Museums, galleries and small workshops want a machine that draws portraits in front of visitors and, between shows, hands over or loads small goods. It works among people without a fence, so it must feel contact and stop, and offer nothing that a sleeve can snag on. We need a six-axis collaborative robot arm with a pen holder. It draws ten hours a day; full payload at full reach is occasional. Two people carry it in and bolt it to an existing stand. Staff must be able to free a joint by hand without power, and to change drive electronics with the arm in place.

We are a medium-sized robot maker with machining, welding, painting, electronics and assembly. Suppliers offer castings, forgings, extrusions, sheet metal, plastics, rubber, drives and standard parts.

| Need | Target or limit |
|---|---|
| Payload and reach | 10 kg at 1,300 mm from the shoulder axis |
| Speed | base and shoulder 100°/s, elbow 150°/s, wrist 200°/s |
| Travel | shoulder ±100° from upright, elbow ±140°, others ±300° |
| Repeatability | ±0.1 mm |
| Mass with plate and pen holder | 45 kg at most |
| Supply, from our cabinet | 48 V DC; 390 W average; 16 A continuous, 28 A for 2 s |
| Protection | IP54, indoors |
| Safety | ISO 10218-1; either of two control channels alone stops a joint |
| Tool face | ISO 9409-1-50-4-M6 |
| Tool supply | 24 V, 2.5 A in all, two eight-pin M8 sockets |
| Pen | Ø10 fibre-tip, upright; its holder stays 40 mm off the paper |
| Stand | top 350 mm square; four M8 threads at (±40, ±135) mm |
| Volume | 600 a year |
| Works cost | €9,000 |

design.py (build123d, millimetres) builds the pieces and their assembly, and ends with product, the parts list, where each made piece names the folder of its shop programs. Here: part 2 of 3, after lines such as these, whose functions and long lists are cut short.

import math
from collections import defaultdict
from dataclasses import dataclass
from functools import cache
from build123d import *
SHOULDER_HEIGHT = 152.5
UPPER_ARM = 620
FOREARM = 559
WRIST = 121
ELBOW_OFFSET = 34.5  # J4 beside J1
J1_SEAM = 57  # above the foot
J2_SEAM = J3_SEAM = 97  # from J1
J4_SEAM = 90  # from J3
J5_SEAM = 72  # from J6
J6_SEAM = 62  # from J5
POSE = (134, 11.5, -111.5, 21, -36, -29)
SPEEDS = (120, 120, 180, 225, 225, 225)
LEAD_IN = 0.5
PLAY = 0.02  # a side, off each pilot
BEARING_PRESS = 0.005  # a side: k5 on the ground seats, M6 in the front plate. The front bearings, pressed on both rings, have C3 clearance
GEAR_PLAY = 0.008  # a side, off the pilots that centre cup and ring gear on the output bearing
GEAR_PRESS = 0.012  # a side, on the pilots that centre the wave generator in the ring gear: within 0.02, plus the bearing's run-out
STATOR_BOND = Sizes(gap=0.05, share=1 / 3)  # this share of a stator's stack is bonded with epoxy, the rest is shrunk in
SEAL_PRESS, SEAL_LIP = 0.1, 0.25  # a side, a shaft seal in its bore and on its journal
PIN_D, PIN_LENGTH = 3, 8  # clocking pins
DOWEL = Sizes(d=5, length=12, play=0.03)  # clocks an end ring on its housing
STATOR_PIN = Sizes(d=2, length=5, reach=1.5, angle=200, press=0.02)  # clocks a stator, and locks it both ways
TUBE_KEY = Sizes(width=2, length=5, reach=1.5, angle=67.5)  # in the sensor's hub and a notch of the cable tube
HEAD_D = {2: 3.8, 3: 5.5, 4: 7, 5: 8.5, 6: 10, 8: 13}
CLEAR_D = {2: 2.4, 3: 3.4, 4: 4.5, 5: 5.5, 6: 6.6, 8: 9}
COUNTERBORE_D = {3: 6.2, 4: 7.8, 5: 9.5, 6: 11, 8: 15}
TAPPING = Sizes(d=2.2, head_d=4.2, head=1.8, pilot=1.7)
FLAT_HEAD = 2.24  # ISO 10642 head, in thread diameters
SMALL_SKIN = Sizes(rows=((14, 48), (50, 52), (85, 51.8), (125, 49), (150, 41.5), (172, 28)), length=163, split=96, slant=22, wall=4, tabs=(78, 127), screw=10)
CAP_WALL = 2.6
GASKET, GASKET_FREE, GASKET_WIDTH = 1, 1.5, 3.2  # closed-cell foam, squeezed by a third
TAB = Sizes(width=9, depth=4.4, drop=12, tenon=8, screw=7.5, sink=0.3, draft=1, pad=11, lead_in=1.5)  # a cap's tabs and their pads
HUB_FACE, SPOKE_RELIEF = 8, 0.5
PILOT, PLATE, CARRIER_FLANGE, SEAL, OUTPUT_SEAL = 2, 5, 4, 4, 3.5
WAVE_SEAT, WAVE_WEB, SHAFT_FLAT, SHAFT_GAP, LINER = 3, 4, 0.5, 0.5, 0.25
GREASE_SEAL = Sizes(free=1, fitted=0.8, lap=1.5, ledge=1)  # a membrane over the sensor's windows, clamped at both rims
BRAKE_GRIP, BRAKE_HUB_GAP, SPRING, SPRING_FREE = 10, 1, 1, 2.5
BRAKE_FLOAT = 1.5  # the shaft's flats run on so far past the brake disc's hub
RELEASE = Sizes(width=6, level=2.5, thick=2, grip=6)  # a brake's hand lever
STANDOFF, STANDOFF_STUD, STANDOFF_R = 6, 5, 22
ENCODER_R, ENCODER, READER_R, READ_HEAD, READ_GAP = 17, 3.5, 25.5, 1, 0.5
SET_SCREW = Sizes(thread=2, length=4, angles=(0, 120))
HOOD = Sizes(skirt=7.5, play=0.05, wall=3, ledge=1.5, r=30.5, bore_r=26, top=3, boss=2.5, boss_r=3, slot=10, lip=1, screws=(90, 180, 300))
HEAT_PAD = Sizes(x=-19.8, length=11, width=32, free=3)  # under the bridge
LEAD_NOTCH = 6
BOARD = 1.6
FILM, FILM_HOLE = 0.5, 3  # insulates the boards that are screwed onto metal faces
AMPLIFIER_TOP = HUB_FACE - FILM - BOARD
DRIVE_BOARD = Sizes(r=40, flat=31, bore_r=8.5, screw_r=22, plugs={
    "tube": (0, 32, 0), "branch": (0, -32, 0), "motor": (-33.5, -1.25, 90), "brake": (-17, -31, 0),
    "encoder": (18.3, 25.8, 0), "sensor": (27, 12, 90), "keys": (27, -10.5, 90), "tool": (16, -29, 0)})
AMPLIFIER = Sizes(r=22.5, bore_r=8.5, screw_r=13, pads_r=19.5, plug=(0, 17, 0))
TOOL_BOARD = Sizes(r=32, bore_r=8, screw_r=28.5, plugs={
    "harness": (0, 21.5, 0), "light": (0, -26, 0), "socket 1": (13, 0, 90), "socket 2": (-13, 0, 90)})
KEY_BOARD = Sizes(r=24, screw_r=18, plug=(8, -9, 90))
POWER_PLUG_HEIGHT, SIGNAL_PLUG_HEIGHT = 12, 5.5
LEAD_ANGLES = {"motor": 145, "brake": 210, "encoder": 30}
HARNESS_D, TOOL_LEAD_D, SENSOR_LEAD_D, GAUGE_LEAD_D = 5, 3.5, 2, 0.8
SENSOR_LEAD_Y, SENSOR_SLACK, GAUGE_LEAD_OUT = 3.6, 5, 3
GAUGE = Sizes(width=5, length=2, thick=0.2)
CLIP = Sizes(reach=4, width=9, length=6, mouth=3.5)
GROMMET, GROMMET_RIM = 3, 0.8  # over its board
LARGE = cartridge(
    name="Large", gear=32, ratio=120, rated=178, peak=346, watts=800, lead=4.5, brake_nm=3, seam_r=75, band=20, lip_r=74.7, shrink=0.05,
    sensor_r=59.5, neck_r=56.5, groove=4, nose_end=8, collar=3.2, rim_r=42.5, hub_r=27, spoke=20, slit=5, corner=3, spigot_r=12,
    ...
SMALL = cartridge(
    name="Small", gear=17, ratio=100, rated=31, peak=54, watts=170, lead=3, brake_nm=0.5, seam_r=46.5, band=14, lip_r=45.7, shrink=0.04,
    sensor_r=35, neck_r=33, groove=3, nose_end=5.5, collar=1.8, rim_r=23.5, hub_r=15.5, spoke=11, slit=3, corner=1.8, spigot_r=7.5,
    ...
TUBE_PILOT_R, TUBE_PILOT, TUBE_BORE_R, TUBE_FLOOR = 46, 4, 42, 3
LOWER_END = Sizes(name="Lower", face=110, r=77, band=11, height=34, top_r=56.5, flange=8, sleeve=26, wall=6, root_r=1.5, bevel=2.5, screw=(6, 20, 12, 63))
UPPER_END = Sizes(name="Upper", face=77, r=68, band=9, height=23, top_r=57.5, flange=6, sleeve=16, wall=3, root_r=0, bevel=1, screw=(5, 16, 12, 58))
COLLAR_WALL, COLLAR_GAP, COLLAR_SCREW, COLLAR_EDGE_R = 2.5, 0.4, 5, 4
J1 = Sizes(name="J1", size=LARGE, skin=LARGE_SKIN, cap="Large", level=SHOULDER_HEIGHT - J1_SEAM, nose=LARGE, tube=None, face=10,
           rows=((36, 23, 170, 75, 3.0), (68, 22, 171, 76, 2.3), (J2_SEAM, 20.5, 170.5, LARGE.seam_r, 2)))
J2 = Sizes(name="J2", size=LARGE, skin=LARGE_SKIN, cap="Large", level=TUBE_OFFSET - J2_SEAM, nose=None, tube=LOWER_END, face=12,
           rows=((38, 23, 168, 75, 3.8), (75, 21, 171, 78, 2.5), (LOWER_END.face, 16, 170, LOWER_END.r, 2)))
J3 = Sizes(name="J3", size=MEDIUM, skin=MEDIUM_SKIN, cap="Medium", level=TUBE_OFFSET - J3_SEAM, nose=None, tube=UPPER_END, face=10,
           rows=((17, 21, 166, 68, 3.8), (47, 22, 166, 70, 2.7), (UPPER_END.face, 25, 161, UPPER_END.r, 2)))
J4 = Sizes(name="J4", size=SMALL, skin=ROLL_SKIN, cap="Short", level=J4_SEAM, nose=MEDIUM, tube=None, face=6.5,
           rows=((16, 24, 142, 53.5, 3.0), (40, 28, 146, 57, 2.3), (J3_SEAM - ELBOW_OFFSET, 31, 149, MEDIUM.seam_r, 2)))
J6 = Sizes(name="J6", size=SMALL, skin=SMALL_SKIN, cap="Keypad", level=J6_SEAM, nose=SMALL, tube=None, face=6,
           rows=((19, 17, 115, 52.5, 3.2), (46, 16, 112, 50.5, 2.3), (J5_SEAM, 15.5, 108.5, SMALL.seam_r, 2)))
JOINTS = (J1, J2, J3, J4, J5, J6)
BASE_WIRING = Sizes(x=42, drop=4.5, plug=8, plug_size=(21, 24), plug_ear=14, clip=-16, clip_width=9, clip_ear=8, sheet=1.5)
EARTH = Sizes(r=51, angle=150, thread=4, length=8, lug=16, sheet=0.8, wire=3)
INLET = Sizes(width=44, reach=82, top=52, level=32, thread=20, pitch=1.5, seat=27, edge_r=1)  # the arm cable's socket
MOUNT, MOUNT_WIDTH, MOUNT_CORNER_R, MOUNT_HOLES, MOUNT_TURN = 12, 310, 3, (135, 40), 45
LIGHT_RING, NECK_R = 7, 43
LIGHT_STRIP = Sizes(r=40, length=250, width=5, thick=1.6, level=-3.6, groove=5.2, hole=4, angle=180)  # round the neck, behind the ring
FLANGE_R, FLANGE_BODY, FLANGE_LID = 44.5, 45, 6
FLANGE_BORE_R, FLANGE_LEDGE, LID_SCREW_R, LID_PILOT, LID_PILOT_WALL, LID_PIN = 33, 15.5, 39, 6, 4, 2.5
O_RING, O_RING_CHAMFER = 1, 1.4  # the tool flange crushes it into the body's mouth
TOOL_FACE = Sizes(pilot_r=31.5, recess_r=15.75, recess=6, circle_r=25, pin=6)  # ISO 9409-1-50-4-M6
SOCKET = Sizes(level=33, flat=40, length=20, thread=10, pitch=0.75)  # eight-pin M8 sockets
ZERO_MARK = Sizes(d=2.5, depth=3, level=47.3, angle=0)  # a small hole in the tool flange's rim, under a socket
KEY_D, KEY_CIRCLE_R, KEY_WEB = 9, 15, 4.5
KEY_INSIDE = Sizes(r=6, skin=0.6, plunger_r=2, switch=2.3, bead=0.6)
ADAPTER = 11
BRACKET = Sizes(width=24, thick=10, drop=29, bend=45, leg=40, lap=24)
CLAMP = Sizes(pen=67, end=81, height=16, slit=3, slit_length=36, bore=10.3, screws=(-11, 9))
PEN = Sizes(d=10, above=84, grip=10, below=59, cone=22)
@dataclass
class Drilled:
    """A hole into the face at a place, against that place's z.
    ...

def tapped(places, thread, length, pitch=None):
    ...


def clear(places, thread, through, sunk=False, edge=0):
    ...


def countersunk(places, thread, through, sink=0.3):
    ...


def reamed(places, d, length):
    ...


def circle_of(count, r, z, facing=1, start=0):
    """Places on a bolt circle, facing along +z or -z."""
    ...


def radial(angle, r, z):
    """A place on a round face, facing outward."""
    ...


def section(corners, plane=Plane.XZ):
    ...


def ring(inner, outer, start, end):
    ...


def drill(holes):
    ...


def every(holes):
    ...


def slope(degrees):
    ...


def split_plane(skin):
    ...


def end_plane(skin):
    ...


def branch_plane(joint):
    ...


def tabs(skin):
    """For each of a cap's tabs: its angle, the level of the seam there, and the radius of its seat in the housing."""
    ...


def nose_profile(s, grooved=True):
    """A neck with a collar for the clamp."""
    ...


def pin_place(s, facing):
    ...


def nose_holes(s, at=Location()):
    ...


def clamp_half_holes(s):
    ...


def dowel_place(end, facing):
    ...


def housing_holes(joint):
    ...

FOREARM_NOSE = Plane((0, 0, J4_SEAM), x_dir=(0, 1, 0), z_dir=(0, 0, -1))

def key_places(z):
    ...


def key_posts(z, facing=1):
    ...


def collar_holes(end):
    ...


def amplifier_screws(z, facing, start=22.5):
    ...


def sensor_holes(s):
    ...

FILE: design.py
def grease_seal_radii(s):
    return s.hub_r - GREASE_SEAL.lap + 0.2, s.bearing_bore_r - 0.2


@cache
def make_grease_seal(s):
    """It keeps the gear's grease from the gauges, and is too soft to carry torque past the spokes."""
    with BuildPart() as seal:
        revolve(ring(*grease_seal_radii(s), 0, GREASE_SEAL.free), Axis.Z)
    return seal.part


def tube_ground_r(s):
    return s.tube_r - PLAY / 2


def tube_notch_end(s):
    return s.tube_start + TUBE_KEY.reach + 0.2


@cache
def make_cable_tube(s):
    """It carries the output's angle to the joint's encoder: keyed to the sensor's hub, and bonded there with retaining compound."""
    r, bore_r = tube_ground_r(s), s.tube_r - 1
    with BuildPart() as tube:
        revolve(section([(bore_r, s.tube_start), (r, s.tube_start, 0.3), (r, s.tube_end, 0.3), (bore_r, s.tube_end)]), Axis.Z)
        with BuildSketch(Plane.XY.rotated((0, 0, TUBE_KEY.angle))):
            Rectangle(2 * r, TUBE_KEY.width + PLAY, align=(Align.MIN, Align.CENTER))
        extrude(amount=tube_notch_end(s), mode=Mode.SUBTRACT)
    return tube.part


@cache
def make_tube_key():
    with BuildPart() as key:
        Box(TUBE_KEY.length, TUBE_KEY.width, TUBE_KEY.width, align=(Align.MIN, Align.CENTER, Align.MAX))
    return key.part


def gear_pilot_r(s):
    return s.cup_r + 4


def carrier_mouth_r(s):
    return s.stator_r + STATOR_BOND.gap


def front_plate_profile(s):
    """One chucking gives the gear's pilot and the bearing's seat, whose inner part centres the ring and whose mouth bonds it."""
    front, bore_r, seat_r, web_r = s.gear_end - PILOT, s.front[2] / 2 + PLAY, s.front[2] / 2 - BEARING_PRESS, s.journal_r + 1
    pilot_r, spigot_r, step = gear_pilot_r(s) + GEAR_PRESS, carrier_mouth_r(s) - PLAY, s.boss_end - 3
    return [(bore_r, front, LEAD_IN), (pilot_r, front, LEAD_IN), (pilot_r, s.gear_end), (s.gear_r, s.gear_end), (s.gear_r, s.plate_end),
            (spigot_r, s.plate_end), (spigot_r, s.plate_end + PILOT, LEAD_IN), (bore_r + 3, s.plate_end + PILOT), (bore_r + 3, s.boss_end),
            (bore_r, s.boss_end, LEAD_IN), (bore_r, step + LEAD_IN), (seat_r, step), (seat_r, s.front_seat), (web_r, s.front_seat), (web_r, front + SEAL), (bore_r, front + SEAL)]


def front_plate_holes(s):
    return {"motor": clear(circle_of(*s.motor_screw[2:], s.gear_end, -1), s.motor_screw[0], PLATE)}


@cache
def make_front_plate(s):
    with BuildPart() as plate:
        revolve(section(front_plate_profile(s)), Axis.Z)
        drill(every(front_plate_holes(s)))
    return plate.part


def carrier_profile(s):
    bore_r, seat_r, flange_end, seat_end = s.stator_r - s.shrink, (s.rear[2] + PLAY) / 2, s.plate_end + CARRIER_FLANGE, s.floor + s.rear[3] + SPRING
    mouth_r, bond_end = carrier_mouth_r(s), s.stack_start + round(STATOR_BOND.share * s.stack)
    return [(mouth_r, s.plate_end, LEAD_IN), (s.gear_r, s.plate_end), (s.gear_r, flange_end), (s.carrier_r, flange_end), (s.carrier_r, s.carrier_end, LEAD_IN),
            (seat_r - 2.5, s.carrier_end), (seat_r - 2.5, seat_end), (seat_r, seat_end), (seat_r, s.floor, LEAD_IN),
            (s.stator_r - 1, s.floor), (s.stator_r - 1, s.stack_end), (bore_r, s.stack_end), (bore_r, bond_end + LEAD_IN), (mouth_r, bond_end)]


def brake_screws(s, z):
    return circle_of(3, s.brake_r - 5, z)


def stator_pin_place(s, r):
    return radial(STATOR_PIN.angle, r, s.stack_start + s.stack / 2)


def hood_screws(s, r):
    return [radial(angle, r, s.carrier_end - HOOD.skirt / 2) for angle in HOOD.screws]


def motor_lead_level(s):
    return s.stack_start - s.winding / 2


def carrier_holes(s):
    return {"motor": clear(circle_of(*s.motor_screw[2:], s.plate_end, -1), s.motor_screw[0], CARRIER_FLANGE),
            "brake": tapped(brake_screws(s, s.carrier_end), 3, s.carrier_end - s.floor + 1),
            "hood": tapped(hood_screws(s, s.carrier_r), 3, 6),
            "pin": reamed([stator_pin_place(s, s.carrier_r)], STATOR_PIN.d - STATOR_PIN.press, STATOR_PIN.length)}


@cache
def make_motor_carrier(s):
    with BuildPart() as carrier:
        revolve(section(carrier_profile(s)), Axis.Z)
        # the motor's lead slides into this notch as the stator goes in
        with BuildSketch(Plane.XY.offset(s.plate_end).rotated((0, 0, LEAD_ANGLES["motor"]))):
            Rectangle(s.gear_r + 1, LEAD_NOTCH, align=(Align.MIN, Align.CENTER))
        extrude(amount=s.stack_start - s.plate_end, mode=Mode.SUBTRACT)
        drill(every(carrier_holes(s)))
    return carrier.part


def hood_shoulder(s):
    """Where an encoder housing narrows from the carrier's girth to its head."""
    return s.brake_end + 1 + HOOD.wall if s.hood_r > HOOD.r else s.board - HOOD.boss


def hood_hub_r(s):
    return s.steady[2] / 2 + 2


def hood_profile(s):
    """As turned."""
    mouth, room_r, seat_r, seat_end = s.carrier_end - HOOD.skirt, s.carrier_r - HOOD.ledge, (s.steady[2] + PLAY) / 2, s.ceiling + s.steady[3]
    narrows = s.hood_r > HOOD.r
    outside = [(s.hood_r, hood_shoulder(s), 1), (HOOD.r, hood_shoulder(s))] * narrows
    inside = [(HOOD.bore_r, s.brake_end + 1), (room_r, s.brake_end + 1)] * narrows
    return [(s.carrier_r + HOOD.play, mouth, LEAD_IN), (s.hood_r, mouth), *outside, (HOOD.r, s.board, 0.3), (seat_r - 0.8, s.board), (seat_r - 0.8, seat_end),
            (seat_r, seat_end), (seat_r, s.ceiling, 0.3), (HOOD.bore_r, s.ceiling), *inside, (room_r, s.carrier_end), (s.carrier_r + HOOD.play, s.carrier_end)]


def drive_board_screws(z):
    return circle_of(3, DRIVE_BOARD.screw_r, z)


def hood_holes(s):
    return {"carrier": clear(hood_screws(s, s.hood_r), 3, HOOD.wall), "board": tapped(drive_board_screws(s.board), 3, HOOD.top + HOOD.boss + 1)}


@cache
def make_encoder_housing(s):
    """It covers brake and encoders, holds the cable tube's bearing, and leads the drive board's heat to the carrier."""
    top = s.board - HOOD.boss
    with BuildPart() as hood:
        revolve(section(hood_profile(s)), Axis.Z)
        with BuildSketch(Plane.XY.offset(top)):
            Circle(HOOD.r + 1)
            Circle(hood_hub_r(s), mode=Mode.SUBTRACT)
            with Locations(drive_board_screws(0)):
                Circle(HOOD.boss_r, mode=Mode.SUBTRACT)
        extrude(amount=HOOD.boss, mode=Mode.SUBTRACT)
        revolve(ring(0, hood_hub_r(s) + 1, s.ceiling + s.steady[3] + HOOD.lip, s.board), Axis.Z, mode=Mode.SUBTRACT)
        # one slot passes the brake's lever and lead, and across from it the encoders' lead
        with BuildSketch(Plane.XY.offset(s.joint_ring).rotated((0, 0, LEAD_ANGLES["encoder"]))):
            Rectangle(2 * s.hood_r + 2, HOOD.slot)
        extrude(amount=s.carrier_end - HOOD.skirt - s.joint_ring, mode=Mode.SUBTRACT)
        drill(every(hood_holes(s)))
    return hood.part


def shaft_seats(s):
    """The ground seats as (radius, from, to): wave generator and seal, front bearing, rear bearing."""
    return ((s.journal_r + GEAR_PRESS, s.cup_end - WAVE_SEAT, s.front_seat - 1), (s.front[1] / 2 + BEARING_PRESS, s.front_seat, s.boss_end - 0.5),
            (s.rear[1] / 2 + BEARING_PRESS, s.floor, s.floor + s.rear[3] + 1))


def shaft_profile(s, stock=0):
    """With stock for grinding."""
    (journal_r, front, journal_end), (front_r, _, front_end), (rear_r, _, rear_end) = ((r + stock, *span) for r, *span in shaft_seats(s))
    rotor_r, tail_r, collar_r = s.rotor_bore_r - PLAY, s.tail_r - PLAY, s.journal_r - 1
    return [(s.shaft_bore_r, front), (journal_r, front, LEAD_IN), (journal_r, journal_end, LEAD_IN), (collar_r, journal_end), (collar_r, s.front_seat),
            (front_r, s.front_seat), (front_r, front_end, 0.3), (rotor_r, front_end), (rotor_r, s.floor, 0.3), (rear_r, s.floor), (rear_r, rear_end, 0.3),
            (tail_r, rear_end), (tail_r, s.shaft_end, 0.3), (s.shaft_bore_r, s.shaft_end, 0.3)]


def wave_screws(s, z):
    return circle_of(4, (s.shaft_bore_r + s.journal_r) / 2, z, -1, 45)


def shaft_holes(s):
    return {"wave": tapped(wave_screws(s, s.cup_end - WAVE_SEAT), 3, 5)}


def flats_start(s):
    return s.carrier_end + BRAKE_HUB_GAP - BRAKE_FLOAT


@cache
def make_motor_shaft(s):
    with BuildPart() as shaft:
        revolve(section(shaft_profile(s)), Axis.Z)
        with BuildSketch(Plane.XY.offset(flats_start(s))):  # two flats drive the brake disc, which floats on them between the brake's faces
            with PolarLocations(s.tail_r - SHAFT_FLAT, 2):
                Rectangle(2, 2 * s.tail_r, align=(Align.MIN, Align.CENTER))
        extrude(amount=s.shaft_end - flats_start(s), mode=Mode.SUBTRACT)
        drill(every(shaft_holes(s)))
    return shaft.part


# ================================================================ bought pieces of a cartridge
# The gears have their series' ratios and ratings. Their flanges and bores, the output bearings and the brakes'
# mounting holes are the suppliers' to drawing, not the catalogue's; teeth, rollers, coils and springs are left out
def inner_ring_holes(s):
    thread, length, count, r = s.rim_screw
    return tapped(circle_of(count, r, s.band, -1), thread, length + thread + s.nose_end - s.band + 2)


@cache
def make_output_bearing_inner(s):
    """A ledge in its bore clamps the grease seal's rim on the sensor."""
    r, ledge_r, low = s.bearing_bore_r, s.bearing_bore_r - GREASE_SEAL.lap - 0.3, s.sensor_end + GREASE_SEAL.fitted
    ledge = [(r, low + GREASE_SEAL.ledge), (ledge_r, low + GREASE_SEAL.ledge), (ledge_r, low), (r, low)]
    with BuildPart() as inner:
        revolve(section([(r, s.band, 0.3), (s.race_r - 0.1, s.band), (s.race_r - 0.1, s.bearing_end - 1), (r, s.bearing_end - 1), *ledge]), Axis.Z)
        drill(inner_ring_holes(s))
    return inner.part


def case_holes(s):
    thread, _, count, r = s.case_screw
    return clear(circle_of(count, r, s.band + 1, -1, 180 / count), thread, s.bearing + s.gear_flange, sunk=True)


def outer_ring_holes(s):
    return tapped(circle_of(2, s.case_screw[3], s.bearing_end), 3, 6.5)


def spline_pilot_r(s):
    return s.race_r + 1.5


@cache
def make_output_bearing_outer(s):
    """Its spigot centres the circular spline."""
    r, bore_r, pilot_r, top = s.bearing_r - PLAY, s.race_r + 0.1, spline_pilot_r(s) - GEAR_PLAY, s.bearing_end + PILOT
    with BuildPart() as outer:
        revolve(section([(bore_r, s.band + 1), (r, s.band + 1), (r, s.bearing_end, 0.3), (pilot_r, s.bearing_end), (pilot_r, top, 0.3), (bore_r, top)]), Axis.Z)
        drill(case_holes(s) + outer_ring_holes(s))
    return outer.part


def ring_gear_holes(s):
    return {"bearing": clear(circle_of(2, s.case_screw[3], s.shoulder), 3, s.gear_flange, sunk=True),
            "motor": tapped(circle_of(*s.motor_screw[2:], s.gear_end), s.motor_screw[0], 8)}


@cache
def make_circular_spline(s):
    """It sits on the output bearing's spigot, and clears the housing's bore."""
    r, teeth_r, teeth_start, recess = s.bearing_r - 0.2, s.cup_r + 0.2, s.cup_end - s.teeth, s.bearing_end + PILOT + 0.2
    seat = [(s.cup_r + 3, recess), (spline_pilot_r(s), recess), (spline_pilot_r(s), s.bearing_end, 0.3)]
    with BuildPart() as gear:
        revolve(section([*seat, (r, s.bearing_end), (r, s.shoulder, LEAD_IN), (s.gear_r, s.shoulder), (s.gear_r, s.gear_end),
                         (gear_pilot_r(s), s.gear_end, LEAD_IN), (gear_pilot_r(s), s.cup_end), (teeth_r, s.cup_end), (teeth_r, teeth_start),
                         (s.cup_r + 3, teeth_start)]), Axis.Z)
        drill(case_holes(s) + every(ring_gear_holes(s)))
    return gear.part


def flexspline_holes(s):
    return clear(circle_of(*s.hub_screw[2:], s.sensor_end + s.cup_boss), s.hub_screw[0], s.cup_boss)


@cache
def make_flexspline(s):
    """Its boss sits on the sensor's spigot, and clamps the grease seal in a rebate."""
    base, rebate_r, rebate = s.sensor_end + s.cup_boss, s.hub_r - GREASE_SEAL.lap, s.sensor_end + GREASE_SEAL.fitted
    with BuildPart() as cup:
        revolve(section([(s.spigot_r, s.sensor_end, 0.3), (rebate_r, s.sensor_end), (rebate_r, rebate), (s.hub_r, rebate), (s.hub_r, base - 1), (s.cup_r, base - 1, 0.8),
                         (s.cup_r, s.cup_end), (s.cup_r - 1, s.cup_end), (s.cup_r - 1, base), (s.spigot_r, base)]), Axis.Z)
        drill(flexspline_holes(s))
    return cup.part


def shaft_seal_size(s):
    return 2 * s.journal_r, s.front[2]


def tube_seal_size(s):
    return 2 * s.tube_r, s.rear[2]


def wave_holes(s):
    return clear(wave_screws(s, s.cup_end - WAVE_SEAT - WAVE_WEB), 3, WAVE_WEB)


@cache
def make_wave_generator(s):
    """Over its screws a sleeve holds the seal that runs on the cable tube."""
    r, seat, front, seal_r = s.cup_r - 1.1, s.cup_end - WAVE_SEAT, s.cup_end - s.teeth, tube_seal_size(s)[1] / 2
    sleeve = [(s.journal_r, s.tube_seal + SEAL), (seal_r, s.tube_seal + SEAL), (seal_r, s.tube_seal, 0.3), (seal_r + 1.5, s.tube_seal), (seal_r + 1.5, front)]
    with BuildPart() as wave:
        revolve(section([(s.shaft_bore_r, seat - WAVE_WEB, 0.3), (s.journal_r, seat - WAVE_WEB), *sleeve, (r, front, LEAD_IN), (r, s.cup_end),
                         (s.journal_r, s.cup_end), (s.journal_r, seat), (s.shaft_bore_r, seat)]), Axis.Z)
        drill(wave_holes(s))
    return wave.part


@cache
def make_bearing_ring(bearing, outer):
    _, bore, outside, width = bearing
    race = bore / 2 + 0.16 * (outside - bore)
    inner_r, outer_r = (race + 0.2, outside / 2) if outer else (bore / 2, race)
    with BuildPart() as bearing_ring:
        revolve(ring(inner_r, outer_r, 0, width), Axis.Z)
        chamfer(bearing_ring.edges().filter_by(GeomType.CIRCLE).group_by(SortBy.RADIUS)[-1 if outer else 0], 0.3)
        if outer:
            revolve(ring(race, race + 0.9, width / 4 - PLAY, 3 * width / 4 + PLAY), Axis.Z, mode=Mode.SUBTRACT)
        else:
            revolve(ring(race, race + 0.7, width / 4, 3 * width / 4), Axis.Z)
    return bearing_ring.part


@cache
def make_lip_seal(bore, outside):
    """One outside the hollow motor shaft and one inside it keep the gear's grease from motor, brake and encoders."""
    r, lip = outside / 2 + SEAL_PRESS, bore / 2 - SEAL_LIP
    with BuildPart() as seal:
        revolve(section([(lip + 0.8, 0), (r, 0), (r, SEAL, 0.4), (lip + 0.8, SEAL), (lip, 1.4), (lip, 1)]), Axis.Z)
    return seal.part


@cache
def make_output_seal(s):
    """It closes the housing's mouth against dust and spray. Its long lip has no spring, folds over the sensor's collar, and runs on the neck."""
    r, lip, heel = s.bearing_r + SEAL_PRESS, s.neck_r - SEAL_LIP, s.sensor_r + 2
    with BuildPart() as seal:
        revolve(section([(lip, 0.3), (heel, 2), (heel, 0), (r, 0), (r, OUTPUT_SEAL, 0.4), (heel, OUTPUT_SEAL), (lip, 1)]), Axis.Z)
    return seal.part


@cache
def make_wave_spring(s):
    with BuildPart() as spring:
        revolve(ring(s.rear[2] / 2 - 2.5, s.rear[2] / 2 - 0.5, 0, SPRING), Axis.Z)
    return spring.part


@cache
def make_motor_stator(s):
    bore_r = s.rotor_r + 0.5
    with BuildPart() as stator:
        revolve(section([(bore_r, s.stack_start), (s.stator_r, s.stack_start), (s.stator_r, s.stack_end, 0.4), (bore_r, s.stack_end)]), Axis.Z)
        low, high = s.stack_start - s.winding, s.stack_end + s.winding
        revolve(section([(bore_r + 1, low, 1), (s.stator_r - 1.5, low, 1), (s.stator_r - 1.5, high, 1), (bore_r + 1, high, 1)]), Axis.Z)
        with Locations(stator_pin_place(s, s.stator_r - STATOR_PIN.reach - 0.2)):  # pocket for the pin
            Box(STATOR_PIN.d + 0.4, STATOR_PIN.d + 0.1, 5, align=(Align.CENTER, Align.CENTER, Align.MIN), mode=Mode.SUBTRACT)
    return stator.part


@cache
def make_motor_rotor(s):
    with BuildPart() as rotor:
        revolve(ring(s.rotor_bore_r, s.front[1] / 2 + 1.5, s.boss_end, s.stack_start), Axis.Z)
        revolve(ring(s.rotor_bore_r, s.rotor_r, s.stack_start, s.stack_end), Axis.Z)
    return rotor.part


def standoff_places(z):
    return circle_of(3, STANDOFF_R, z, 1, 60)


def brake_holes(s):
    sink = s.brake - BRAKE_GRIP
    return {"carrier": [Drilled(at, CLEAR_D[3], s.brake + 2, seat=COUNTERBORE_D[3] * bool(sink), sink=sink) for at in brake_screws(s, s.brake_end)],
            "standoff": tapped(standoff_places(s.brake_end), 3, STANDOFF_STUD + 1)}


@cache
def make_brake(s):
    """With the cap off, a finger on its lever frees the joint without power."""
    tip, low, t = s.gear_r - 0.3, s.carrier_end + RELEASE.level, RELEASE.thick
    lever = [(s.brake_r - 2, low), (tip - t, low), (tip - t, low - RELEASE.grip), (tip, low - RELEASE.grip), (tip, low + t, 1), (s.brake_r - 2, low + t)]
    with BuildPart() as brake:
        revolve(ring(s.tail_r + 3.5, s.brake_r, s.carrier_end, s.brake_end), Axis.Z)
        extrude(section(lever, Plane.XZ.rotated((0, 0, LEAD_ANGLES["brake"]))), RELEASE.width / 2, both=True)
        revolve(ring(0, s.brake_r - 8, s.carrier_end + 1.8, s.carrier_end + 5.2), Axis.Z, mode=Mode.SUBTRACT)
        drill(every(brake_holes(s)))
    return brake.part


@cache
def make_brake_disc(s):
    with BuildPart() as disc:
        revolve(ring(0, s.brake_r - 8.5, s.carrier_end + 2, s.carrier_end + 5), Axis.Z)
        revolve(ring(0, s.tail_r + 3, s.carrier_end + BRAKE_HUB_GAP, s.carrier_end + 10), Axis.Z)
        with BuildSketch():
            Circle(s.tail_r)
            Rectangle(2 * (s.tail_r - SHAFT_FLAT + PLAY), 3 * s.tail_r, mode=Mode.INTERSECT)
        extrude(amount=s.brake_end, mode=Mode.SUBTRACT)
    return disc.part


def encoder_ring_holes(bore_r):
    return tapped([radial(angle, ENCODER_R, ENCODER / 2) for angle in SET_SCREW.angles], SET_SCREW.thread, ENCODER_R - bore_r + 0.5)


@cache
def make_encoder_ring(bore_r):
    """It is set to its heads with a feeler gauge, and locked by two set screws."""
    with BuildPart() as encoder:
        revolve(ring(bore_r, ENCODER_R, 0, ENCODER), Axis.Z)
        drill(encoder_ring_holes(bore_r))
    return encoder.part


@cache
def make_encoder_reader():
    """Two opposed heads face each ring, one for each safety channel. A Wiegand wire counts the joint's turns without power."""
    with BuildPart() as reader:
        revolve(ring(LARGE.tube_r + 1.5, READER_R, 0, BOARD), Axis.Z)
        with Locations(circle_of(2, ENCODER_R - 2.5, BOARD / 2, 1, 90)):
            Box(5, 5, BOARD + 2 * READ_HEAD)
        with Locations(circle_of(1, ENCODER_R + 3.5, BOARD, 1, 240)):
            Box(4, 13, 4, align=(Align.CENTER, Align.CENTER, Align.MIN))
        drill([Drilled(at, 3.2, BOARD + 2) for at in standoff_places(BOARD)])
    return reader.part


@cache
def make_cable_liner(s):
    with BuildPart() as liner:
        revolve(ring(s.tube_r - 1 - LINER, s.tube_r - 1 - PLAY, AMPLIFIER_TOP - 1, s.tube_end + 0.3), Axis.Z)
    return liner.part


@cache
def make_grommet(d):
    """Holds the harness on the joint's axis, and the sensor's lead beside it, in the drive board's bore."""
    r, top = DRIVE_BOARD.bore_r, BOARD + GROMMET
    with BuildPart() as grommet:
        revolve(section([(0, 0), (r - PLAY, 0, 0.3), (r - PLAY, BOARD), (r + GROMMET_RIM, BOARD), (r + GROMMET_RIM, top, LEAD_IN), (0, top)]), Axis.Z)
        with BuildSketch():
            for y, across in ((0, d), (SENSOR_LEAD_Y, SENSOR_LEAD_D)):
                with Locations((0, y)):
                    Circle(across / 2)
        extrude(amount=top, mode=Mode.SUBTRACT)
    return grommet.part


@cache
def make_thermal_pad():
    with BuildPart() as pad:
        Box(HEAT_PAD.length, HEAT_PAD.width, HEAT_PAD.free, align=(Align.CENTER, Align.CENTER, Align.MIN))
    return pad.part


def clip_spot(s):
    """Where the harness is held on its way down the encoder housing."""
    return s.hood_r + CLIP.reach, 0, hood_shoulder(s) - CLIP.length / 2 - 1.5


@cache
def make_cable_clip():
    with BuildPart() as clip:
        with BuildSketch():
            RectangleRounded(2 * CLIP.reach, CLIP.width, 0.5)
            Circle(HARNESS_D / 2, mode=Mode.SUBTRACT)
            Rectangle(CLIP.reach, CLIP.mouth, align=(Align.MIN, Align.CENTER), mode=Mode.SUBTRACT)
        extrude(amount=CLIP.length / 2, both=True)
    return clip.part


def gauge_spots(s):
    """At the roots of two spokes, where they bend most: one flank is stretched as the other is pressed."""
    root = math.sqrt((s.hub_r + s.corner) ** 2 - (s.spoke / 2 + s.corner) ** 2)
    return [(spoke * (root + GAUGE.length / 2), flank * s.spoke / 2, (HUB_FACE + s.sensor_end) / 2) for spoke in (1, -1) for flank in (1, -1)]


@cache
def make_strain_gauge():
    with BuildPart() as gauge:
        Box(GAUGE.width, GAUGE.length, GAUGE.thick, align=(Align.CENTER, Align.CENTER, Align.MIN))
    return gauge.part


@cache
def make_standoff():
    with BuildPart() as standoff:
        with BuildSketch():
            RegularPolygon(2.75, 6, major_radius=False)
        extrude(amount=STANDOFF)
        revolve(ring(0, 1.5, -STANDOFF_STUD, 0), Axis.Z)
        revolve(ring(0, 1.5, STANDOFF - STANDOFF_STUD, STANDOFF), Axis.Z, mode=Mode.SUBTRACT)
    return standoff.part


# ================================================================ boards and plugs
def round_board(r, bore_r, holes, hole_d, flat=None):
    with BuildPart() as board:
        with BuildSketch():
            Circle(r)
            if bore_r:
                Circle(bore_r, mode=Mode.SUBTRACT)
            if flat:
                with Locations((flat, 0)):
                    Rectangle(r, 2 * r, align=(Align.MIN, Align.CENTER), mode=Mode.SUBTRACT)
            with Locations(holes):
                Circle(hole_d / 2, mode=Mode.SUBTRACT)
        extrude(amount=BOARD)
    return board.part


def tool_board_screws(z, facing=1):
    return circle_of(4, TOOL_BOARD.screw_r, z, facing, 45)


@cache
def make_drive_board():
    return round_board(DRIVE_BOARD.r, DRIVE_BOARD.bore_r, drive_board_screws(0), 3.2, DRIVE_BOARD.flat)


def gauge_lead_holes():
    """The amplifier covers the small sensor's windows, so four holes pass that one's gauge leads."""
    return [Pos(x, y + math.copysign(GAUGE_LEAD_OUT, y)) for x, y, _ in gauge_spots(SMALL)]


@cache
def make_amplifier_board():
    return round_board(AMPLIFIER.r, AMPLIFIER.bore_r, amplifier_screws(0, 1, -22.5) + gauge_lead_holes(), 2.2)


def insulator(r, bore_r, notches, holes=()):
    """A film under a board, notched from its edge."""
    with BuildPart() as film:
        with BuildSketch():
            Circle(r)
            Circle(bore_r, mode=Mode.SUBTRACT)
            for at in notches:
                SlotCenterPoint(at.position * 1.2, at.position, FILM_HOLE, mode=Mode.SUBTRACT)
            for at in holes:
                with Locations(at):
                    Circle(FILM_HOLE / 2, mode=Mode.SUBTRACT)
        extrude(amount=FILM)
    return film.part


@cache
def make_amplifier_insulator():
    return insulator(AMPLIFIER.r, AMPLIFIER.bore_r - 0.2, gauge_lead_holes(), amplifier_screws(0, 1, -22.5))


@cache
def make_tool_board_insulator():
    return insulator(TOOL_BOARD.r, SMALL.nose_bore_r - 1.6, tool_board_screws(0))


@cache
def make_tool_board():
    return round_board(TOOL_BOARD.r, TOOL_BOARD.bore_r, tool_board_screws(0), 2.2)


@cache
def make_key_board():
    return round_board(KEY_BOARD.r, 0, key_posts(0), 2.7)


@cache
def make_plug(length, width, height):
    """A latched plug in its header."""
    with BuildPart() as plug:
        Box(length, width, height, align=(Align.CENTER, Align.CENTER, Align.MIN))
        with Locations((0, width / 2, 0.65 * height)):
            Box(min(3, length / 2), 1.2, height / 2)
    return plug.part


def make_signal_plug(ways):
    return make_plug(3.25 + 1.25 * ways, 4.2, SIGNAL_PLUG_HEIGHT)


def make_power_plug(ways, rows):
    return make_plug(1 + 2.5 * ways, 2 + 2.5 * rows, POWER_PLUG_HEIGHT)


@cache
def make_keypad():
    """Five keys on one web. Each hangs in a thin skin, with a plunger over its switch and a bead that seals on the cap."""
    upright, key = (Align.CENTER, Align.CENTER, Align.MIN), KEY_INSIDE
    roof = KEY_WEB - key.skin
    with BuildPart() as hollow:
        revolve(section([(0, 0), (key.r + 0.1, 0), (key.r, roof), (key.plunger_r + 0.1, roof), (key.plunger_r, key.switch), (0, key.switch)]), Axis.Z)
    with BuildPart() as keypad:
        Cone(KEY_BOARD.r, KEY_BOARD.r - 0.1, KEY_WEB, align=upright)
        with Locations(key_places(KEY_WEB)):
            Cone(KEY_D / 2, KEY_D / 2 - 0.2, CAP_WALL + 0.8, align=upright)
            Torus(key.r + key.bead + 0.1, key.bead)
        with Locations(key_places(0)):
            add(hollow.part, mode=Mode.SUBTRACT)
        with Locations(key_posts(0)):
            Cone(3.1, 3.2, KEY_WEB, align=upright, mode=Mode.SUBTRACT)
    return keypad.part


@cache
def make_base_socket():
    with BuildPart() as socket:
        revolve(section([(0, -12), (INLET.thread / 2, -12), (INLET.thread / 2, 0), (11.5, 0), (11.5, 20, 1), (9.5, 20), (9.5, 8), (0, 8)]), Axis.Z)
        with BuildSketch():
            RegularPolygon(INLET.seat / 2 - 0.1, 6)
        extrude(amount=8)
    return socket.part


@cache
def make_base_plug():
    """A mated pair in its holder, which has an ear for one screw."""
    w, upright = BASE_WIRING, (Align.CENTER, Align.CENTER, Align.MIN)
    with BuildPart() as plug:
        Box(*w.plug_size, 2 * w.drop, align=upright)
        with BuildSketch():
            SlotCenterPoint((w.plug_ear / 2, 0), (0, 0), w.clip_width)
        extrude(amount=w.sheet)
        drill(clear([Pos(w.plug_ear, 0, w.sheet)], 3, w.sheet))
    return plug.part


@cache
def make_harness_clip():
    w = BASE_WIRING
    with BuildPart() as clip:
        with BuildSketch(Plane.XZ):
            Rectangle(w.clip_ear + w.clip_width / 2, w.sheet, align=(Align.MIN, Align.MIN))
            with Locations((0, w.drop)):
                Circle(HARNESS_D / 2 + w.sheet)
                Circle(HARNESS_D / 2, mode=Mode.SUBTRACT)
        extrude(amount=w.clip_width / 2, both=True)
        drill(clear([Pos(w.clip_ear, 0, w.sheet)], 3, w.sheet))
    return clip.part


@cache
def make_earth_lug():
    e = EARTH
    with BuildPart() as lug:
        with BuildSketch():
            Circle(e.thread)
            Rectangle(e.lug, e.wire, align=(Align.MAX, Align.CENTER))
        extrude(amount=e.sheet)
        with Locations((-e.lug, 0, e.sheet + e.wire / 2)):
            Cylinder(e.wire / 2 + 0.5, e.lug / 2, rotation=(0, 90, 0), align=(Align.CENTER, Align.CENTER, Align.MIN))
        drill(clear([Pos(0, 0, e.sheet)], e.thread, e.sheet))
    return lug.part

# ================================================================ flange
def flange_body_profile(grooved=True):
    return [(FLANGE_BORE_R, -FLANGE_BODY, O_RING_CHAMFER), (FLANGE_R, -FLANGE_BODY, 0.3), (FLANGE_R, -LIGHT_RING), (NECK_R, -LIGHT_RING), (NECK_R, 0, 0.3),
            *nose_profile(SMALL, grooved)[1:], (SMALL.nose_bore_r, -FLANGE_LEDGE), (FLANGE_BORE_R, -FLANGE_LEDGE)]


def light_groove():
    return LIGHT_STRIP.level - LIGHT_STRIP.groove / 2, LIGHT_STRIP.level + LIGHT_STRIP.groove / 2


def lid_pin(z, facing):
    return circle_of(1, LID_SCREW_R, z, facing, 60)


def lid_screws(z):
    return circle_of(6, LID_SCREW_R, z, -1, 30)


def flange_body_holes():
    return nose_holes(SMALL) | {
        "light": [Drilled(radial(LIGHT_STRIP.angle, LIGHT_STRIP.r, LIGHT_STRIP.level), LIGHT_STRIP.hole, LIGHT_STRIP.r - SMALL.nose_bore_r + 2.5)],
        "lid": tapped(lid_screws(-FLANGE_BODY), 3, 6),
        "lid pin": reamed(lid_pin(-FLANGE_BODY, -1), PIN_D, PIN_LENGTH - LID_PIN),
        "tool board": tapped(tool_board_screws(-FLANGE_LEDGE, -1), 2, 5),
        "socket": tapped([radial(angle, SOCKET.flat, -SOCKET.level) for angle in (0, 180)], SOCKET.thread, 9.5, SOCKET.pitch)}


@cache
def make_flange_body():
    with BuildPart() as body:
        revolve(section(flange_body_profile()), Axis.Z)
        revolve(ring(LIGHT_STRIP.r, NECK_R + 1, *light_groove()), Axis.Z, mode=Mode.SUBTRACT)
        with Locations([hole.at for hole in flange_body_holes()["socket"]]):
            Box(SOCKET.length, 2 * FLANGE_R, 10, align=(Align.CENTER, Align.CENTER, Align.MIN), mode=Mode.SUBTRACT)
        drill(every(flange_body_holes()))
    return body.part


@cache
def make_light_strip():
    """An unbroken line of lamps that shines straight into the light ring."""
    s = LIGHT_STRIP
    with BuildPart() as strip:
        revolve(ring(s.r, s.r + s.thick, -s.width / 2, s.width / 2), Axis.Z, math.degrees(s.length / s.r))
    return strip.part


def light_ring_profile():
    return [(NECK_R + 0.1, -LIGHT_RING), (SMALL.seam_r - 0.5, -LIGHT_RING), (SMALL.seam_r, 0), (NECK_R + 0.2, 0)]


@cache
def make_light_ring():
    with BuildPart() as light_ring:
        revolve(section(light_ring_profile()), Axis.Z)
    return light_ring.part


TOOL_LEVEL = J6_SEAM - WRIST


def tool_flange_profile():
    t, lid, tip, hollow_r = TOOL_FACE, -FLANGE_BODY - FLANGE_LID, LID_PILOT - FLANGE_BODY, FLANGE_BORE_R - LID_PILOT_WALL
    return [(0, TOOL_LEVEL + t.recess), (t.recess_r, TOOL_LEVEL + t.recess), (t.recess_r, TOOL_LEVEL, LEAD_IN), (t.pilot_r, TOOL_LEVEL, LEAD_IN), (t.pilot_r, lid),
            (FLANGE_R, lid, 1.5), (FLANGE_R, -FLANGE_BODY), (FLANGE_BORE_R - PLAY, -FLANGE_BODY), (FLANGE_BORE_R - PLAY, tip, LEAD_IN),
            (hollow_r, tip), (hollow_r, PILOT - FLANGE_BODY), (0, PILOT - FLANGE_BODY)]


def tool_flange_holes():
    return {"lid": clear(lid_screws(-FLANGE_BODY - FLANGE_LID), 3, FLANGE_LID, sunk=True),
            "mark": [Drilled(radial(ZERO_MARK.angle, FLANGE_R, -ZERO_MARK.level), ZERO_MARK.d, ZERO_MARK.depth)],
            "tool": tapped(circle_of(4, TOOL_FACE.circle_r, TOOL_LEVEL, -1, 45), 6, 9),
            "pin": reamed(circle_of(1, TOOL_FACE.circle_r, TOOL_LEVEL, -1, 90), TOOL_FACE.pin, 6),
            "lid pin": reamed(lid_pin(-FLANGE_BODY, 1), PIN_D + DOWEL.play, LID_PIN + 0.5)}


@cache
def make_tool_flange():
    with BuildPart() as flange:
        revolve(section(tool_flange_profile()), Axis.Z)
        drill(every(tool_flange_holes()))
    return flange.part


@cache
def make_o_ring():
    with BuildPart() as o_ring:
        Torus(FLANGE_BORE_R + O_RING / 2, O_RING / 2)
    return o_ring.part


@cache
def make_tool_socket():
    with BuildPart() as socket:
        revolve(section([(0, -11), (SOCKET.thread / 2, -11), (SOCKET.thread / 2, 0), (5.5, 0), (5.5, 5, 0.4), (4, 5), (4, 1), (0, 1)]), Axis.Z)
        with BuildSketch():
            RegularPolygon(6.5, 6, major_radius=False)
            Circle(5, mode=Mode.SUBTRACT)
        extrude(amount=2)
    return socket.part


@cache
def make_dust_cap():
    with BuildPart() as cap:
        revolve(section([(0, -3), (4, -3), (4, 0), (5.2, 0), (5.2, 3, 0.8), (0, 3)]), Axis.Z)
    return cap.part


# ================================================================ pen holder
def adapter_profile():
    t = TOOL_FACE
    return [(0, -4), (t.recess_r - PLAY, -4, LEAD_IN), (t.recess_r - PLAY, 0), (t.pilot_r, 0, LEAD_IN), (t.pilot_r, ADAPTER, 1), (0, ADAPTER)]


def adapter_holes():
    return {"flange": clear(circle_of(4, TOOL_FACE.circle_r, ADAPTER, 1, 45), 6, ADAPTER, sunk=True),
            "pin": reamed(circle_of(1, TOOL_FACE.circle_r, 0, -1), TOOL_FACE.pin + 0.1, 6.5),
            "bracket": clear(circle_of(2, BRACKET.width / 4, -4, -1, 90), 4, ADAPTER + 4, sunk=True)}


@cache
def make_pen_adapter():
    with BuildPart() as adapter:
        revolve(section(adapter_profile()), Axis.Z)
        drill(every(adapter_holes()))
    return adapter.part


# The bracket, clamp and pen share a frame: its origin is the bracket's bend, x runs along the level leg, z up the pen.
BRACKET_FOOT = Rot(0, BRACKET.bend - 90, 0) * Pos(0, 0, BRACKET.drop)


def lap_screws(z):
    return [Pos(BRACKET.leg - BRACKET.lap * share, 0, z) for share in (0.25, 0.75)]


def bracket_holes():
    return {"foot": tapped([BRACKET_FOOT * at for at in circle_of(2, BRACKET.width / 4, 0, 1, 90)], 4, 11),
            "lap": tapped(lap_screws(BRACKET.thick / 2), 3, BRACKET.thick + 1)}


@cache
def bracket_outline():
    half = BRACKET.thick / 2
    knee = half * slope(BRACKET.bend / 2)
    foot = [(BRACKET_FOOT * Pos(side * half, 0, 0)).position for side in (1, -1)]
    with BuildSketch() as outline:
        Polygon(*[(p.X, p.Z) for p in foot], (-knee, -half), (BRACKET.leg, -half), (BRACKET.leg, half), (knee, half), align=None)
        fillet(outline.vertices().sort_by_distance((0, 0))[:2], 7)
    return outline.sketch


@cache
def make_pen_bracket():
    with BuildPart() as bracket:
        extrude(Plane.XZ * bracket_outline(), BRACKET.width / 2, both=True)
        drill(every(bracket_holes()))
    return bracket.part


CLAMP_LOW = 1 - BRACKET.thick / 2
CLAMP_TOP = CLAMP_LOW + CLAMP.height


def cheek_screws(y):
    return [Pos(CLAMP.pen + x, y, (CLAMP_LOW + CLAMP_TOP) / 2) * Rot(90, 0, 0) for x in CLAMP.screws]


def clamp_holes():
    cheek = (BRACKET.width - CLAMP.slit) / 2
    return {"lap": clear(lap_screws(CLAMP_TOP), 3, CLAMP_TOP - BRACKET.thick / 2),
            "near cheek": countersunk(cheek_screws(-BRACKET.width / 2), 3, cheek - 1, 0.1),
            "far cheek": tapped([at * Rot(180, 0, 0) for at in cheek_screws(BRACKET.width / 2)], 3, cheek + 1)}


def clamp_outline():
    start, seat, step = BRACKET.leg - BRACKET.lap, BRACKET.thick / 2, BRACKET.leg + 0.2
    return [(start, seat), (step, seat), (step, CLAMP_LOW), (CLAMP.end, CLAMP_LOW), (CLAMP.end, CLAMP_TOP), (start, CLAMP_TOP)]


@cache
def make_pen_clamp():
    with BuildPart() as clamp:
        extrude(section(clamp_outline()), BRACKET.width / 2, both=True)
        with BuildSketch(Plane.XY.offset(CLAMP_LOW)):
            with Locations((CLAMP.end, 0)):
                SlotOverall(2 * CLAMP.slit_length, CLAMP.slit)
            with Locations((CLAMP.pen, 0)):
                Circle(CLAMP.bore / 2)
        extrude(amount=CLAMP.height, mode=Mode.SUBTRACT)
        drill(every(clamp_holes()))
    return clamp.part


@cache
def make_pen_barrel():
    r = PEN.d / 2
    with BuildPart() as pen:
        revolve(section([(0, -PEN.grip), (r, -PEN.grip), (r, PEN.above - 6, 0.6), (r - 1.2, PEN.above - 6), (r - 1.2, PEN.above, 1), (0, PEN.above)]), Axis.Z)
    return pen.part


@cache
def make_pen_tip():
    r = PEN.d / 2
    with BuildPart() as tip:
        revolve(section([(0, -PEN.below), (0.5, -PEN.below), (r - 0.8, PEN.cone - PEN.below), (r, -PEN.grip), (0, -PEN.grip)]), Axis.Z)
    return tip.part


# ================================================================ screws and pins
@cache
def make_cap_screw(thread, length):
    with BuildPart() as screw:
        r, head_r = thread / 2, HEAD_D[thread] / 2
        revolve(section([(0, -length), (r, -length, 0.12 * thread), (r, 0), (head_r, 0), (head_r, thread, 0.1 * thread), (0, thread)]), Axis.Z)
        with BuildSketch(Plane.XY.offset(thread)):
            RegularPolygon(0.4 * thread, 6, major_radius=False)
        extrude(amount=-0.55 * thread, mode=Mode.SUBTRACT)
    return screw.part


@cache
def make_flat_screw(thread, length):
    r, head_r = thread / 2, FLAT_HEAD * thread / 2
    with BuildPart() as screw:
        revolve(section([(0, -length), (r, -length, 0.1 * thread), (r, r - head_r), (head_r, 0), (0, 0)]), Axis.Z)
        with BuildSketch():
            RegularPolygon(0.31 * thread, 6, major_radius=False)
        extrude(amount=-0.45 * thread, mode=Mode.SUBTRACT)
    return screw.part


@cache
def make_tapping_screw(length):
    t = TAPPING
    with BuildPart() as screw:
        revolve(section([(0, -length), (0.2, -length), (t.d / 2, 0.8 * t.d - length), (t.d / 2, 0), (t.head_d / 2, 0), (t.head_d / 2, t.head, 0.7), (0, t.head)]), Axis.Z)
        with BuildSketch(Plane.XY.offset(t.head)):
            Rectangle(2, 0.5)
            Rectangle(0.5, 2)
        extrude(amount=-1, mode=Mode.SUBTRACT)
    return screw.part


@cache
def make_set_screw(thread, length):
    r = thread / 2
    with BuildPart() as screw:
        revolve(section([(0, -length), (r, -length, r / 2), (r, 0, 0.1 * thread), (0, 0)]), Axis.Z)
        with BuildSketch():
            RegularPolygon(0.225 * thread, 6, major_radius=False)
        extrude(amount=-0.75 * thread, mode=Mode.SUBTRACT)
    return screw.part


@cache
def make_pin(d, length):
    with BuildPart() as pin:
        revolve(section([(0, 0), (d / 2, 0, d / 10), (d / 2, length, d / 10), (0, length)]), Axis.Z)
    return pin.part


# ================================================================ where everything goes
LINKS = ("base", "shoulder", "upper arm", "elbow", "forearm", "wrist", "flange")
STAND_GRIP = 13  # of the plate's screws in the stand
STAND = Pos(0, 0, STAND_GRIP) * Rot(0, 0, MOUNT_TURN)
BASE = Pos(0, 0, STAND_GRIP + MOUNT)
SHOULDER = BASE * Rot(0, 0, POSE[0])
UPPER = SHOULDER * Pos(0, 0, SHOULDER_HEIGHT) * Rot(0, POSE[1], 0)
ELBOW = UPPER * Pos(0, ELBOW_OFFSET, UPPER_ARM) * Rot(0, POSE[2], 0)
FORE = ELBOW * Rot(0, 0, POSE[3])
HAND = FORE * Pos(0, 0, FOREARM) * Rot(0, POSE[4], 0)


def frame(origin, x_dir, z_dir):
    return Plane(origin, x_dir, z_dir).location


# each joint's frame on its housing and on its output, and the links that carry them
HOUSINGS = (SHOULDER * frame((0, 0, J1_SEAM), (0, 1, 0), (0, 0, 1)), UPPER * frame((0, J2_SEAM, 0), (0, 0, 1), (0, 1, 0)),
            UPPER * frame((0, J3_SEAM, UPPER_ARM), (0, 0, -1), (0, 1, 0)), ELBOW * frame((0, 0, J4_SEAM), (0, 1, 0), (0, 0, -1)),
            FORE * frame((0, J5_SEAM, FOREARM), (0, 0, -1), (0, 1, 0)), HAND * frame((0, 0, J6_SEAM), (0, 1, 0), (0, 0, -1)))
FLANGE = HOUSINGS[5] * Rot(0, 0, -POSE[5])
OUTPUTS = (BASE * Pos(0, 0, J1_SEAM), HOUSINGS[0] * branch_plane(J1).location, HOUSINGS[3] * branch_plane(J4).location,
           FORE * FOREARM_NOSE.location, HOUSINGS[5] * branch_plane(J6).location, FLANGE)
HOUSING_LINKS = ("shoulder", "upper arm", "upper arm", "elbow", "forearm", "wrist")
OUTPUT_LINKS = ("base", "shoulder", "elbow", "forearm", "wrist", "flange")
TOOL = HAND * Rot(0, 0, POSE[5]) * Pos(0, 0, WRIST)
HOLDER = TOOL * Pos(0, 0, ADAPTER) * Rot(180, 0, 0) * BRACKET_FOOT.inverse()
KEYPAD = HOUSINGS[5] * end_plane(SMALL_SKIN).location * Pos(0, 0, -CAP_WALL - KEY_WEB)
FLIP = Rot(180, 0, 0)
DRIVE_PLUGS = {"tube": "Harness plug", "branch": "Harness plug", "motor": "Motor plug", "brake": "Brake plug",
               "encoder": "Ten way plug", "sensor": "Eight way plug", "keys": "Three way plug", "tool": "Tool plug"}
TOOL_PLUGS = {"harness": "Tool plug", "light": "Four way plug", "socket 1": "Ten way plug", "socket 2": "Ten way plug"}
POWER_PLUGS = ("Harness plug", "Motor plug", "Tool plug")
IN_TUBE = (*[HARNESS_D] * 5, TOOL_LEAD_D)

places, bodies, joins, plug_tops = defaultdict(list), defaultdict(list), [], {}
drives, couples = [], []


def way(at, local=(0, 0, 1)):
    return [round(v, 6) for v in (at * Pos(local)).position - at.position]


def place(piece, body, at, joined=None):
    """A new copy of a piece; joined: (another copy, how)."""
    places[piece].append(at)
    name = f"{piece}-{len(places[piece])}"
    bodies[body].append(name)
    if joined:
        joins.append([name, *joined])
    return name


def put(names, at, travel):
    """A step of assembly: along the z of a frame, from above if travel is positive."""
    return {"put": [names] if isinstance(names, str) else names, "from": way(at, (0, 0, math.copysign(1, travel))), "travel": abs(travel)}


def group(name, steps, at, travel):
    return [{"group": name, "steps": steps}, put("@" + name, at, travel)]


def cap_screw(thread, length, *_):
    return f"Cap screw M{thread}x{length}, thread lock"


def fasten(piece, body, at, holes, travel=35):
    """A screw in each hole; those that point the same way go in at one step."""
    steps = {}
    for hole in holes:
        seat = at * hole.at * Pos(0, 0, -hole.sink) if isinstance(hole, Drilled) else at * hole
        steps.setdefault(tuple(way(seat)), put([], seat, travel))["put"].append(place(piece, body, seat))
    return list(steps.values())


def fasten_from_aside(piece, body, seats, travel, aside):
    """Screws that come along the x of their seats, then down into their holes."""
    return [{"put": [place(piece, body, seat)], "path": [way(seat, (0, 0, travel)), way(seat, (aside, 0, 0))]} for seat in seats]


def plug_in(board, body, at, plugs, kinds):
    """The plugs of a board that lies at a frame."""
    names = []
    for use, (x, y, turn) in plugs.items():
        seat = at * Pos(x, y, BOARD) * Rot(0, 0, turn)
        names.append(place(kinds[use], body, seat, (board, "solder")))
        height = POWER_PLUG_HEIGHT if kinds[use] in POWER_PLUGS else SIGNAL_PLUG_HEIGHT
        plug_tops[board, use] = body, seat * Pos(0, 0, height)
    return [{"put": [board]}, put(names, at, 15)]


def grommet(k, body, at, board):
    return put(place(f"Grommet {IN_TUBE[k]}", body, at, (board, "glue")), at, 20)


def build_cartridge(k):
    """Steps that build joint k's cartridge: gear, motor, brake, encoders."""
    s, at, out, body, output, name = JOINTS[k].size, HOUSINGS[k], OUTPUTS[k], HOUSING_LINKS[k], OUTPUT_LINKS[k], JOINTS[k].name
    spinning = f"{name} rotor"

    def fit(piece, on, level=0, joined=None):
        return place(f"{s.name} {piece}", on, (out if on == output else at) * Pos(0, 0, level), joined)

    def bearing(size, level, inside, journal=None, seat=None):
        rings = (("inner", inside, journal), ("outer", body, seat))
        return [place(f"Bearing {size[0]} {which} ring", on, at * Pos(0, 0, level), joined) for which, on, joined in rings]

    def encoder_ring(which, on, level, seat_r):
        screws = [radial(angle, seat_r + SET_SCREW.length, level + ENCODER / 2) for angle in SET_SCREW.angles]
        return [put(place(f"{s.name} {which} encoder ring", on, at * Pos(0, 0, level)), at, 25), *fasten("Set screw M2x4, thread lock", on, at, screws, 20)]

    sensor, cup, wave = fit("torque sensor", output), fit("flexspline", output), fit("wave generator", spinning)
    plate, carrier, shaft = fit("front plate", body), fit("motor carrier", body), fit("motor shaft", spinning)
    stator, rotor = fit("motor stator", body, 0, (carrier, "press")), fit("motor rotor", spinning, 0, (shaft, "glue"))
    tube, ring_gear = fit("cable tube", output, 0, (sensor, "glue")), fit("circular spline", body, 0, (plate, "press"))
    hood = fit("encoder housing", body)
    front_bearing = bearing(s.front, s.front_seat, spinning, (shaft, "press"), (plate, "press"))
    joins.extend([[stator, carrier, "glue"], [front_bearing[1], plate, "glue"], [wave, shaft, "press"]])
    tube_key = out * Rot(0, 0, TUBE_KEY.angle) * Pos(s.tube_r - 1, 0, s.tube_start + TUBE_KEY.reach)
    amplifier_at = out * Pos(0, 0, HUB_FACE - FILM) * FLIP
    amplifier = place("Amplifier board", output, amplifier_at)
    gauges = [out * frame(spot, (0, 0, 1), (0, spot[1], 0)) for spot in gauge_spots(s)]
    key = at * stator_pin_place(s, s.stator_r - STATOR_PIN.reach)
    drives.append({"joint": name, "by": [stator, rotor], "rated": s.rated, "peak": s.peak, "speed": SPEEDS[k], "brake": True})
    couples.append({"follows": spinning, "drive": name, "ratio": s.ratio if k < 2 else -s.ratio, "between": [wave, cup], "unit": True})
    motor = [
        {"put": [plate]},
        put(fit("shaft seal", body, s.gear_end - PILOT, (plate, "press")), at, -15),
        put(front_bearing, at, 15),
        put(shaft, at, -115),
        put(rotor, at, 95),
        put(bearing(s.rear, s.floor, spinning, (shaft, "press")), at, 50),  # its outer ring floats on the wave spring
        *group(f"{name} stator unit", [{"put": [carrier]}, put(fit("wave spring", body, s.floor + s.rear[3]), at, -70), put(stator, at, -65),
                                       put(place("Stator pin", body, key, (carrier, "press")), key, 8)], at, 105),
        put(wave, at, -15),
        *fasten(cap_screw(3, 8), spinning, at, wave_holes(s)),
        put(fit("tube seal", spinning, s.tube_seal, (wave, "press")), at, -15)]
    return [
        {"put": [fit("crossed roller bearing inner ring", output), fit("crossed roller bearing outer ring", body)]},
        put(fit("grease seal", output, s.sensor_end), at, -10),
        *group(f"{name} gauged sensor", [{"put": [sensor]}, put(tube, at, 25), put(place("Tube key", output, tube_key, (sensor, "glue")), at, -15),
                                         *[put(place("Strain gauge", output, g, (sensor, "glue")), at, -25) for g in gauges]], at, -s.board),
        *fasten(cap_screw(*s.rim_screw), output, out, sensor_holes(s)["rim"]),
        put(cup, at, s.board),
        *fasten(cap_screw(*s.hub_screw), output, out, flexspline_holes(s), 60),
        put(ring_gear, at, s.board),
        *fasten(cap_screw(3, 8), body, at, ring_gear_holes(s)["bearing"]),
        *group(f"{name} motor", motor, at, 130),
        *fasten(cap_screw(*s.motor_screw), body, at, circle_of(*s.motor_screw[2:], s.plate_end + CARRIER_FLANGE), 80),
        put([fit("brake", body), fit("brake disc", spinning)], at, 50),
        *fasten(cap_screw(3, 16), body, at, brake_holes(s)["carrier"]),
        *fasten("Standoff", body, at, standoff_places(s.brake_end)),
        *encoder_ring("motor", spinning, s.shaft_end - ENCODER, s.tail_r - PLAY),
        put(place("Encoder reader", body, at * Pos(0, 0, s.reader)), at, 25),
        *fasten(cap_screw(3, 6), body, at, standoff_places(s.reader + BOARD)),
        *encoder_ring("joint", output, s.joint_ring, tube_ground_r(s)),
        *group(f"{name} encoder cover", [{"put": [hood]}, put(bearing(s.steady, s.ceiling, output, seat=(hood, "glue")), at, -50)], at, 60),
        *fasten(cap_screw(3, 8), body, at, hood_holes(s)["carrier"]),
        put(fit("cable liner", output, 0, (tube, "glue")), at, s.board),
        put(place("Amplifier insulator", output, amplifier_at * Pos(0, 0, -FILM)), at, -20),
        *group(f"{name} amplifier", plug_in(amplifier, output, amplifier_at, {"sensor": AMPLIFIER.plug}, DRIVE_PLUGS), at, -20),
        *fasten(cap_screw(2, 6), output, out, amplifier_screws(AMPLIFIER_TOP, -1))]


def build_joint(k):
    """Joint k's housing with its cartridge and drive board."""
    joint, at, body = JOINTS[k], HOUSINGS[k], HOUSING_LINKS[k]
    s = joint.size
    board, cartridge_steps = place("Drive board", body, at * Pos(0, 0, s.board)), build_cartridge(k)
    hood = f"{s.name} encoder housing-{len(places[f'{s.name} encoder housing'])}"
    return [{"put": [place(f"{joint.name} housing", body, at)]},
            *group(f"{joint.name} cartridge", cartridge_steps, at, -s.board),
            *fasten(cap_screw(*s.case_screw), body, at, case_holes(s), 60),
            put(place(f"{s.name} output seal", body, at * Pos(0, 0, s.band + 1 - OUTPUT_SEAL), (f"{joint.name} housing-1", "press")), at, -25),
            put(place("Cable clip", body, at * Pos(clip_spot(s)), (hood, "glue")), at, 60),
            put(place("Thermal pad", body, at * Pos(HEAT_PAD.x, 0, s.board - HOOD.boss), (hood, "glue")), at, 50),
            *group(f"{joint.name} drive", plug_in(board, body, at * Pos(0, 0, s.board), DRIVE_BOARD.plugs, DRIVE_PLUGS), at, 50),
            *fasten(cap_screw(3, 6), body, at, drive_board_screws(s.board + BOARD)), grommet(k, body, at * Pos(0, 0, s.board), board)]


def clocking_pin(k, nose):
    at = OUTPUTS[k] * pin_place(JOINTS[k].size, 1)[0] * Pos(0, 0, -PIN_LENGTH / 2)
    return put(place("Clocking pin", OUTPUT_LINKS[k], at, (nose, "press")), at, 30)


def halves(piece, body, at):
    """Two halves of a ring, each from its own side."""
    return [put(place(piece, body, at * half), at * half * Rot(-90, 0, 0), 90) for half in circle_of(2, 0, 0)]


def clamp_link(k):
    """The clamp's screws lie across the housing's branch, so that the driver clears it."""
    s, body, at = JOINTS[k].size, OUTPUT_LINKS[k], HOUSINGS[k]
    steps = halves(f"{s.name} clamp half", body, at)
    return steps + [step for half in circle_of(2, 0, 0) for step in fasten(cap_screw(*s.clamp_screw), body, at * half, clamp_half_holes(s)["head"], 50)]


def close_joint(k):
    """Seam band, gasket and cap."""
    joint, at, body = JOINTS[k], HOUSINGS[k], HOUSING_LINKS[k]
    housing, cap = f"{joint.name} housing-1", place(f"{joint.cap} cap", body, at)
    gasket = "Small cap gasket" if joint is J6 else f"{joint.cap} cap gasket"
    fitted = [{"put": [cap]}, put([place("Cap tab", body, at * radial(angle, r, z - TAB.screw), (cap, "glue")) for angle, z, r in tabs(joint.skin)], at, -60)]
    if joint is J6:
        board = place("Key board", body, KEYPAD * Pos(0, 0, -BOARD))
        x, y, turn = KEY_BOARD.plug
        fitted += [put(place("Keypad", body, KEYPAD), KEYPAD, -50),
                   *group("key unit", plug_in(board, body, KEYPAD * FLIP, {"keys": (x, -y, turn)}, DRIVE_PLUGS), KEYPAD, -50),
                   *fasten("Keypad screw", body, KEYPAD, key_posts(-BOARD, -1))]
    band = halves(f"{joint.size.name} seam band", body, at)
    joins.append([*band[1]["put"], *band[0]["put"], "snap"])
    return [*band,
            put(place(gasket, body, at * split_plane(joint.skin).offset(-GASKET).location, (housing, "glue")), at, 90),
            *group(f"{joint.name} cap with tabs", fitted, at, 90), *fasten(f"Cap tab screw {joint.skin.screw}", body, at, housing_holes(joint)["cap"], 15)]


def build_upper_arm():
    """The welded tube, then J3 on its top."""
    ends = {LOWER_END: HOUSINGS[1] * branch_plane(J2).location, UPPER_END: HOUSINGS[2] * branch_plane(J3).location}
    tube = place("Upper tube", "upper arm", ends[LOWER_END] * Pos(0, 0, TUBE_FLOOR))
    rings = [put(place(f"{end.name} end ring", "upper arm", at, (tube, "weld")), at, -40) for end, at in ends.items()]
    lower, upper = (fasten_from_aside(cap_screw(*end.screw), "upper arm", [at * p for p in circle_of(*end.screw[2:], end.flange, 1, 180 / end.screw[2])], 60, 40)
                    for end, at in ends.items())
    dowels = [put(place("Dowel", "upper arm", at * dowel_place(end, 1)[0] * Pos(0, 0, -DOWEL.length / 2), (f"{joint.name} housing-1", "press")), at, 15)
              for joint, (end, at) in zip((J2, J3), ends.items())]
    steps = [dowels[0], *group("tube weldment", [{"put": [tube]}, *rings], UPPER, 30), *lower, *group("J3", [*build_joint(2), dowels[1]], UPPER, 30), *upper]
    for end, at in ends.items():
        for half in circle_of(2, 0, COLLAR_GAP):
            half = at * half
            steps += [put(place(f"{end.name} collar half", "upper arm", half), half * Rot(-90, 0, 0), 80),
                      *fasten("Collar screw, nylon patch", "upper arm", half, collar_holes(end)["screw"], 10)]
    return steps
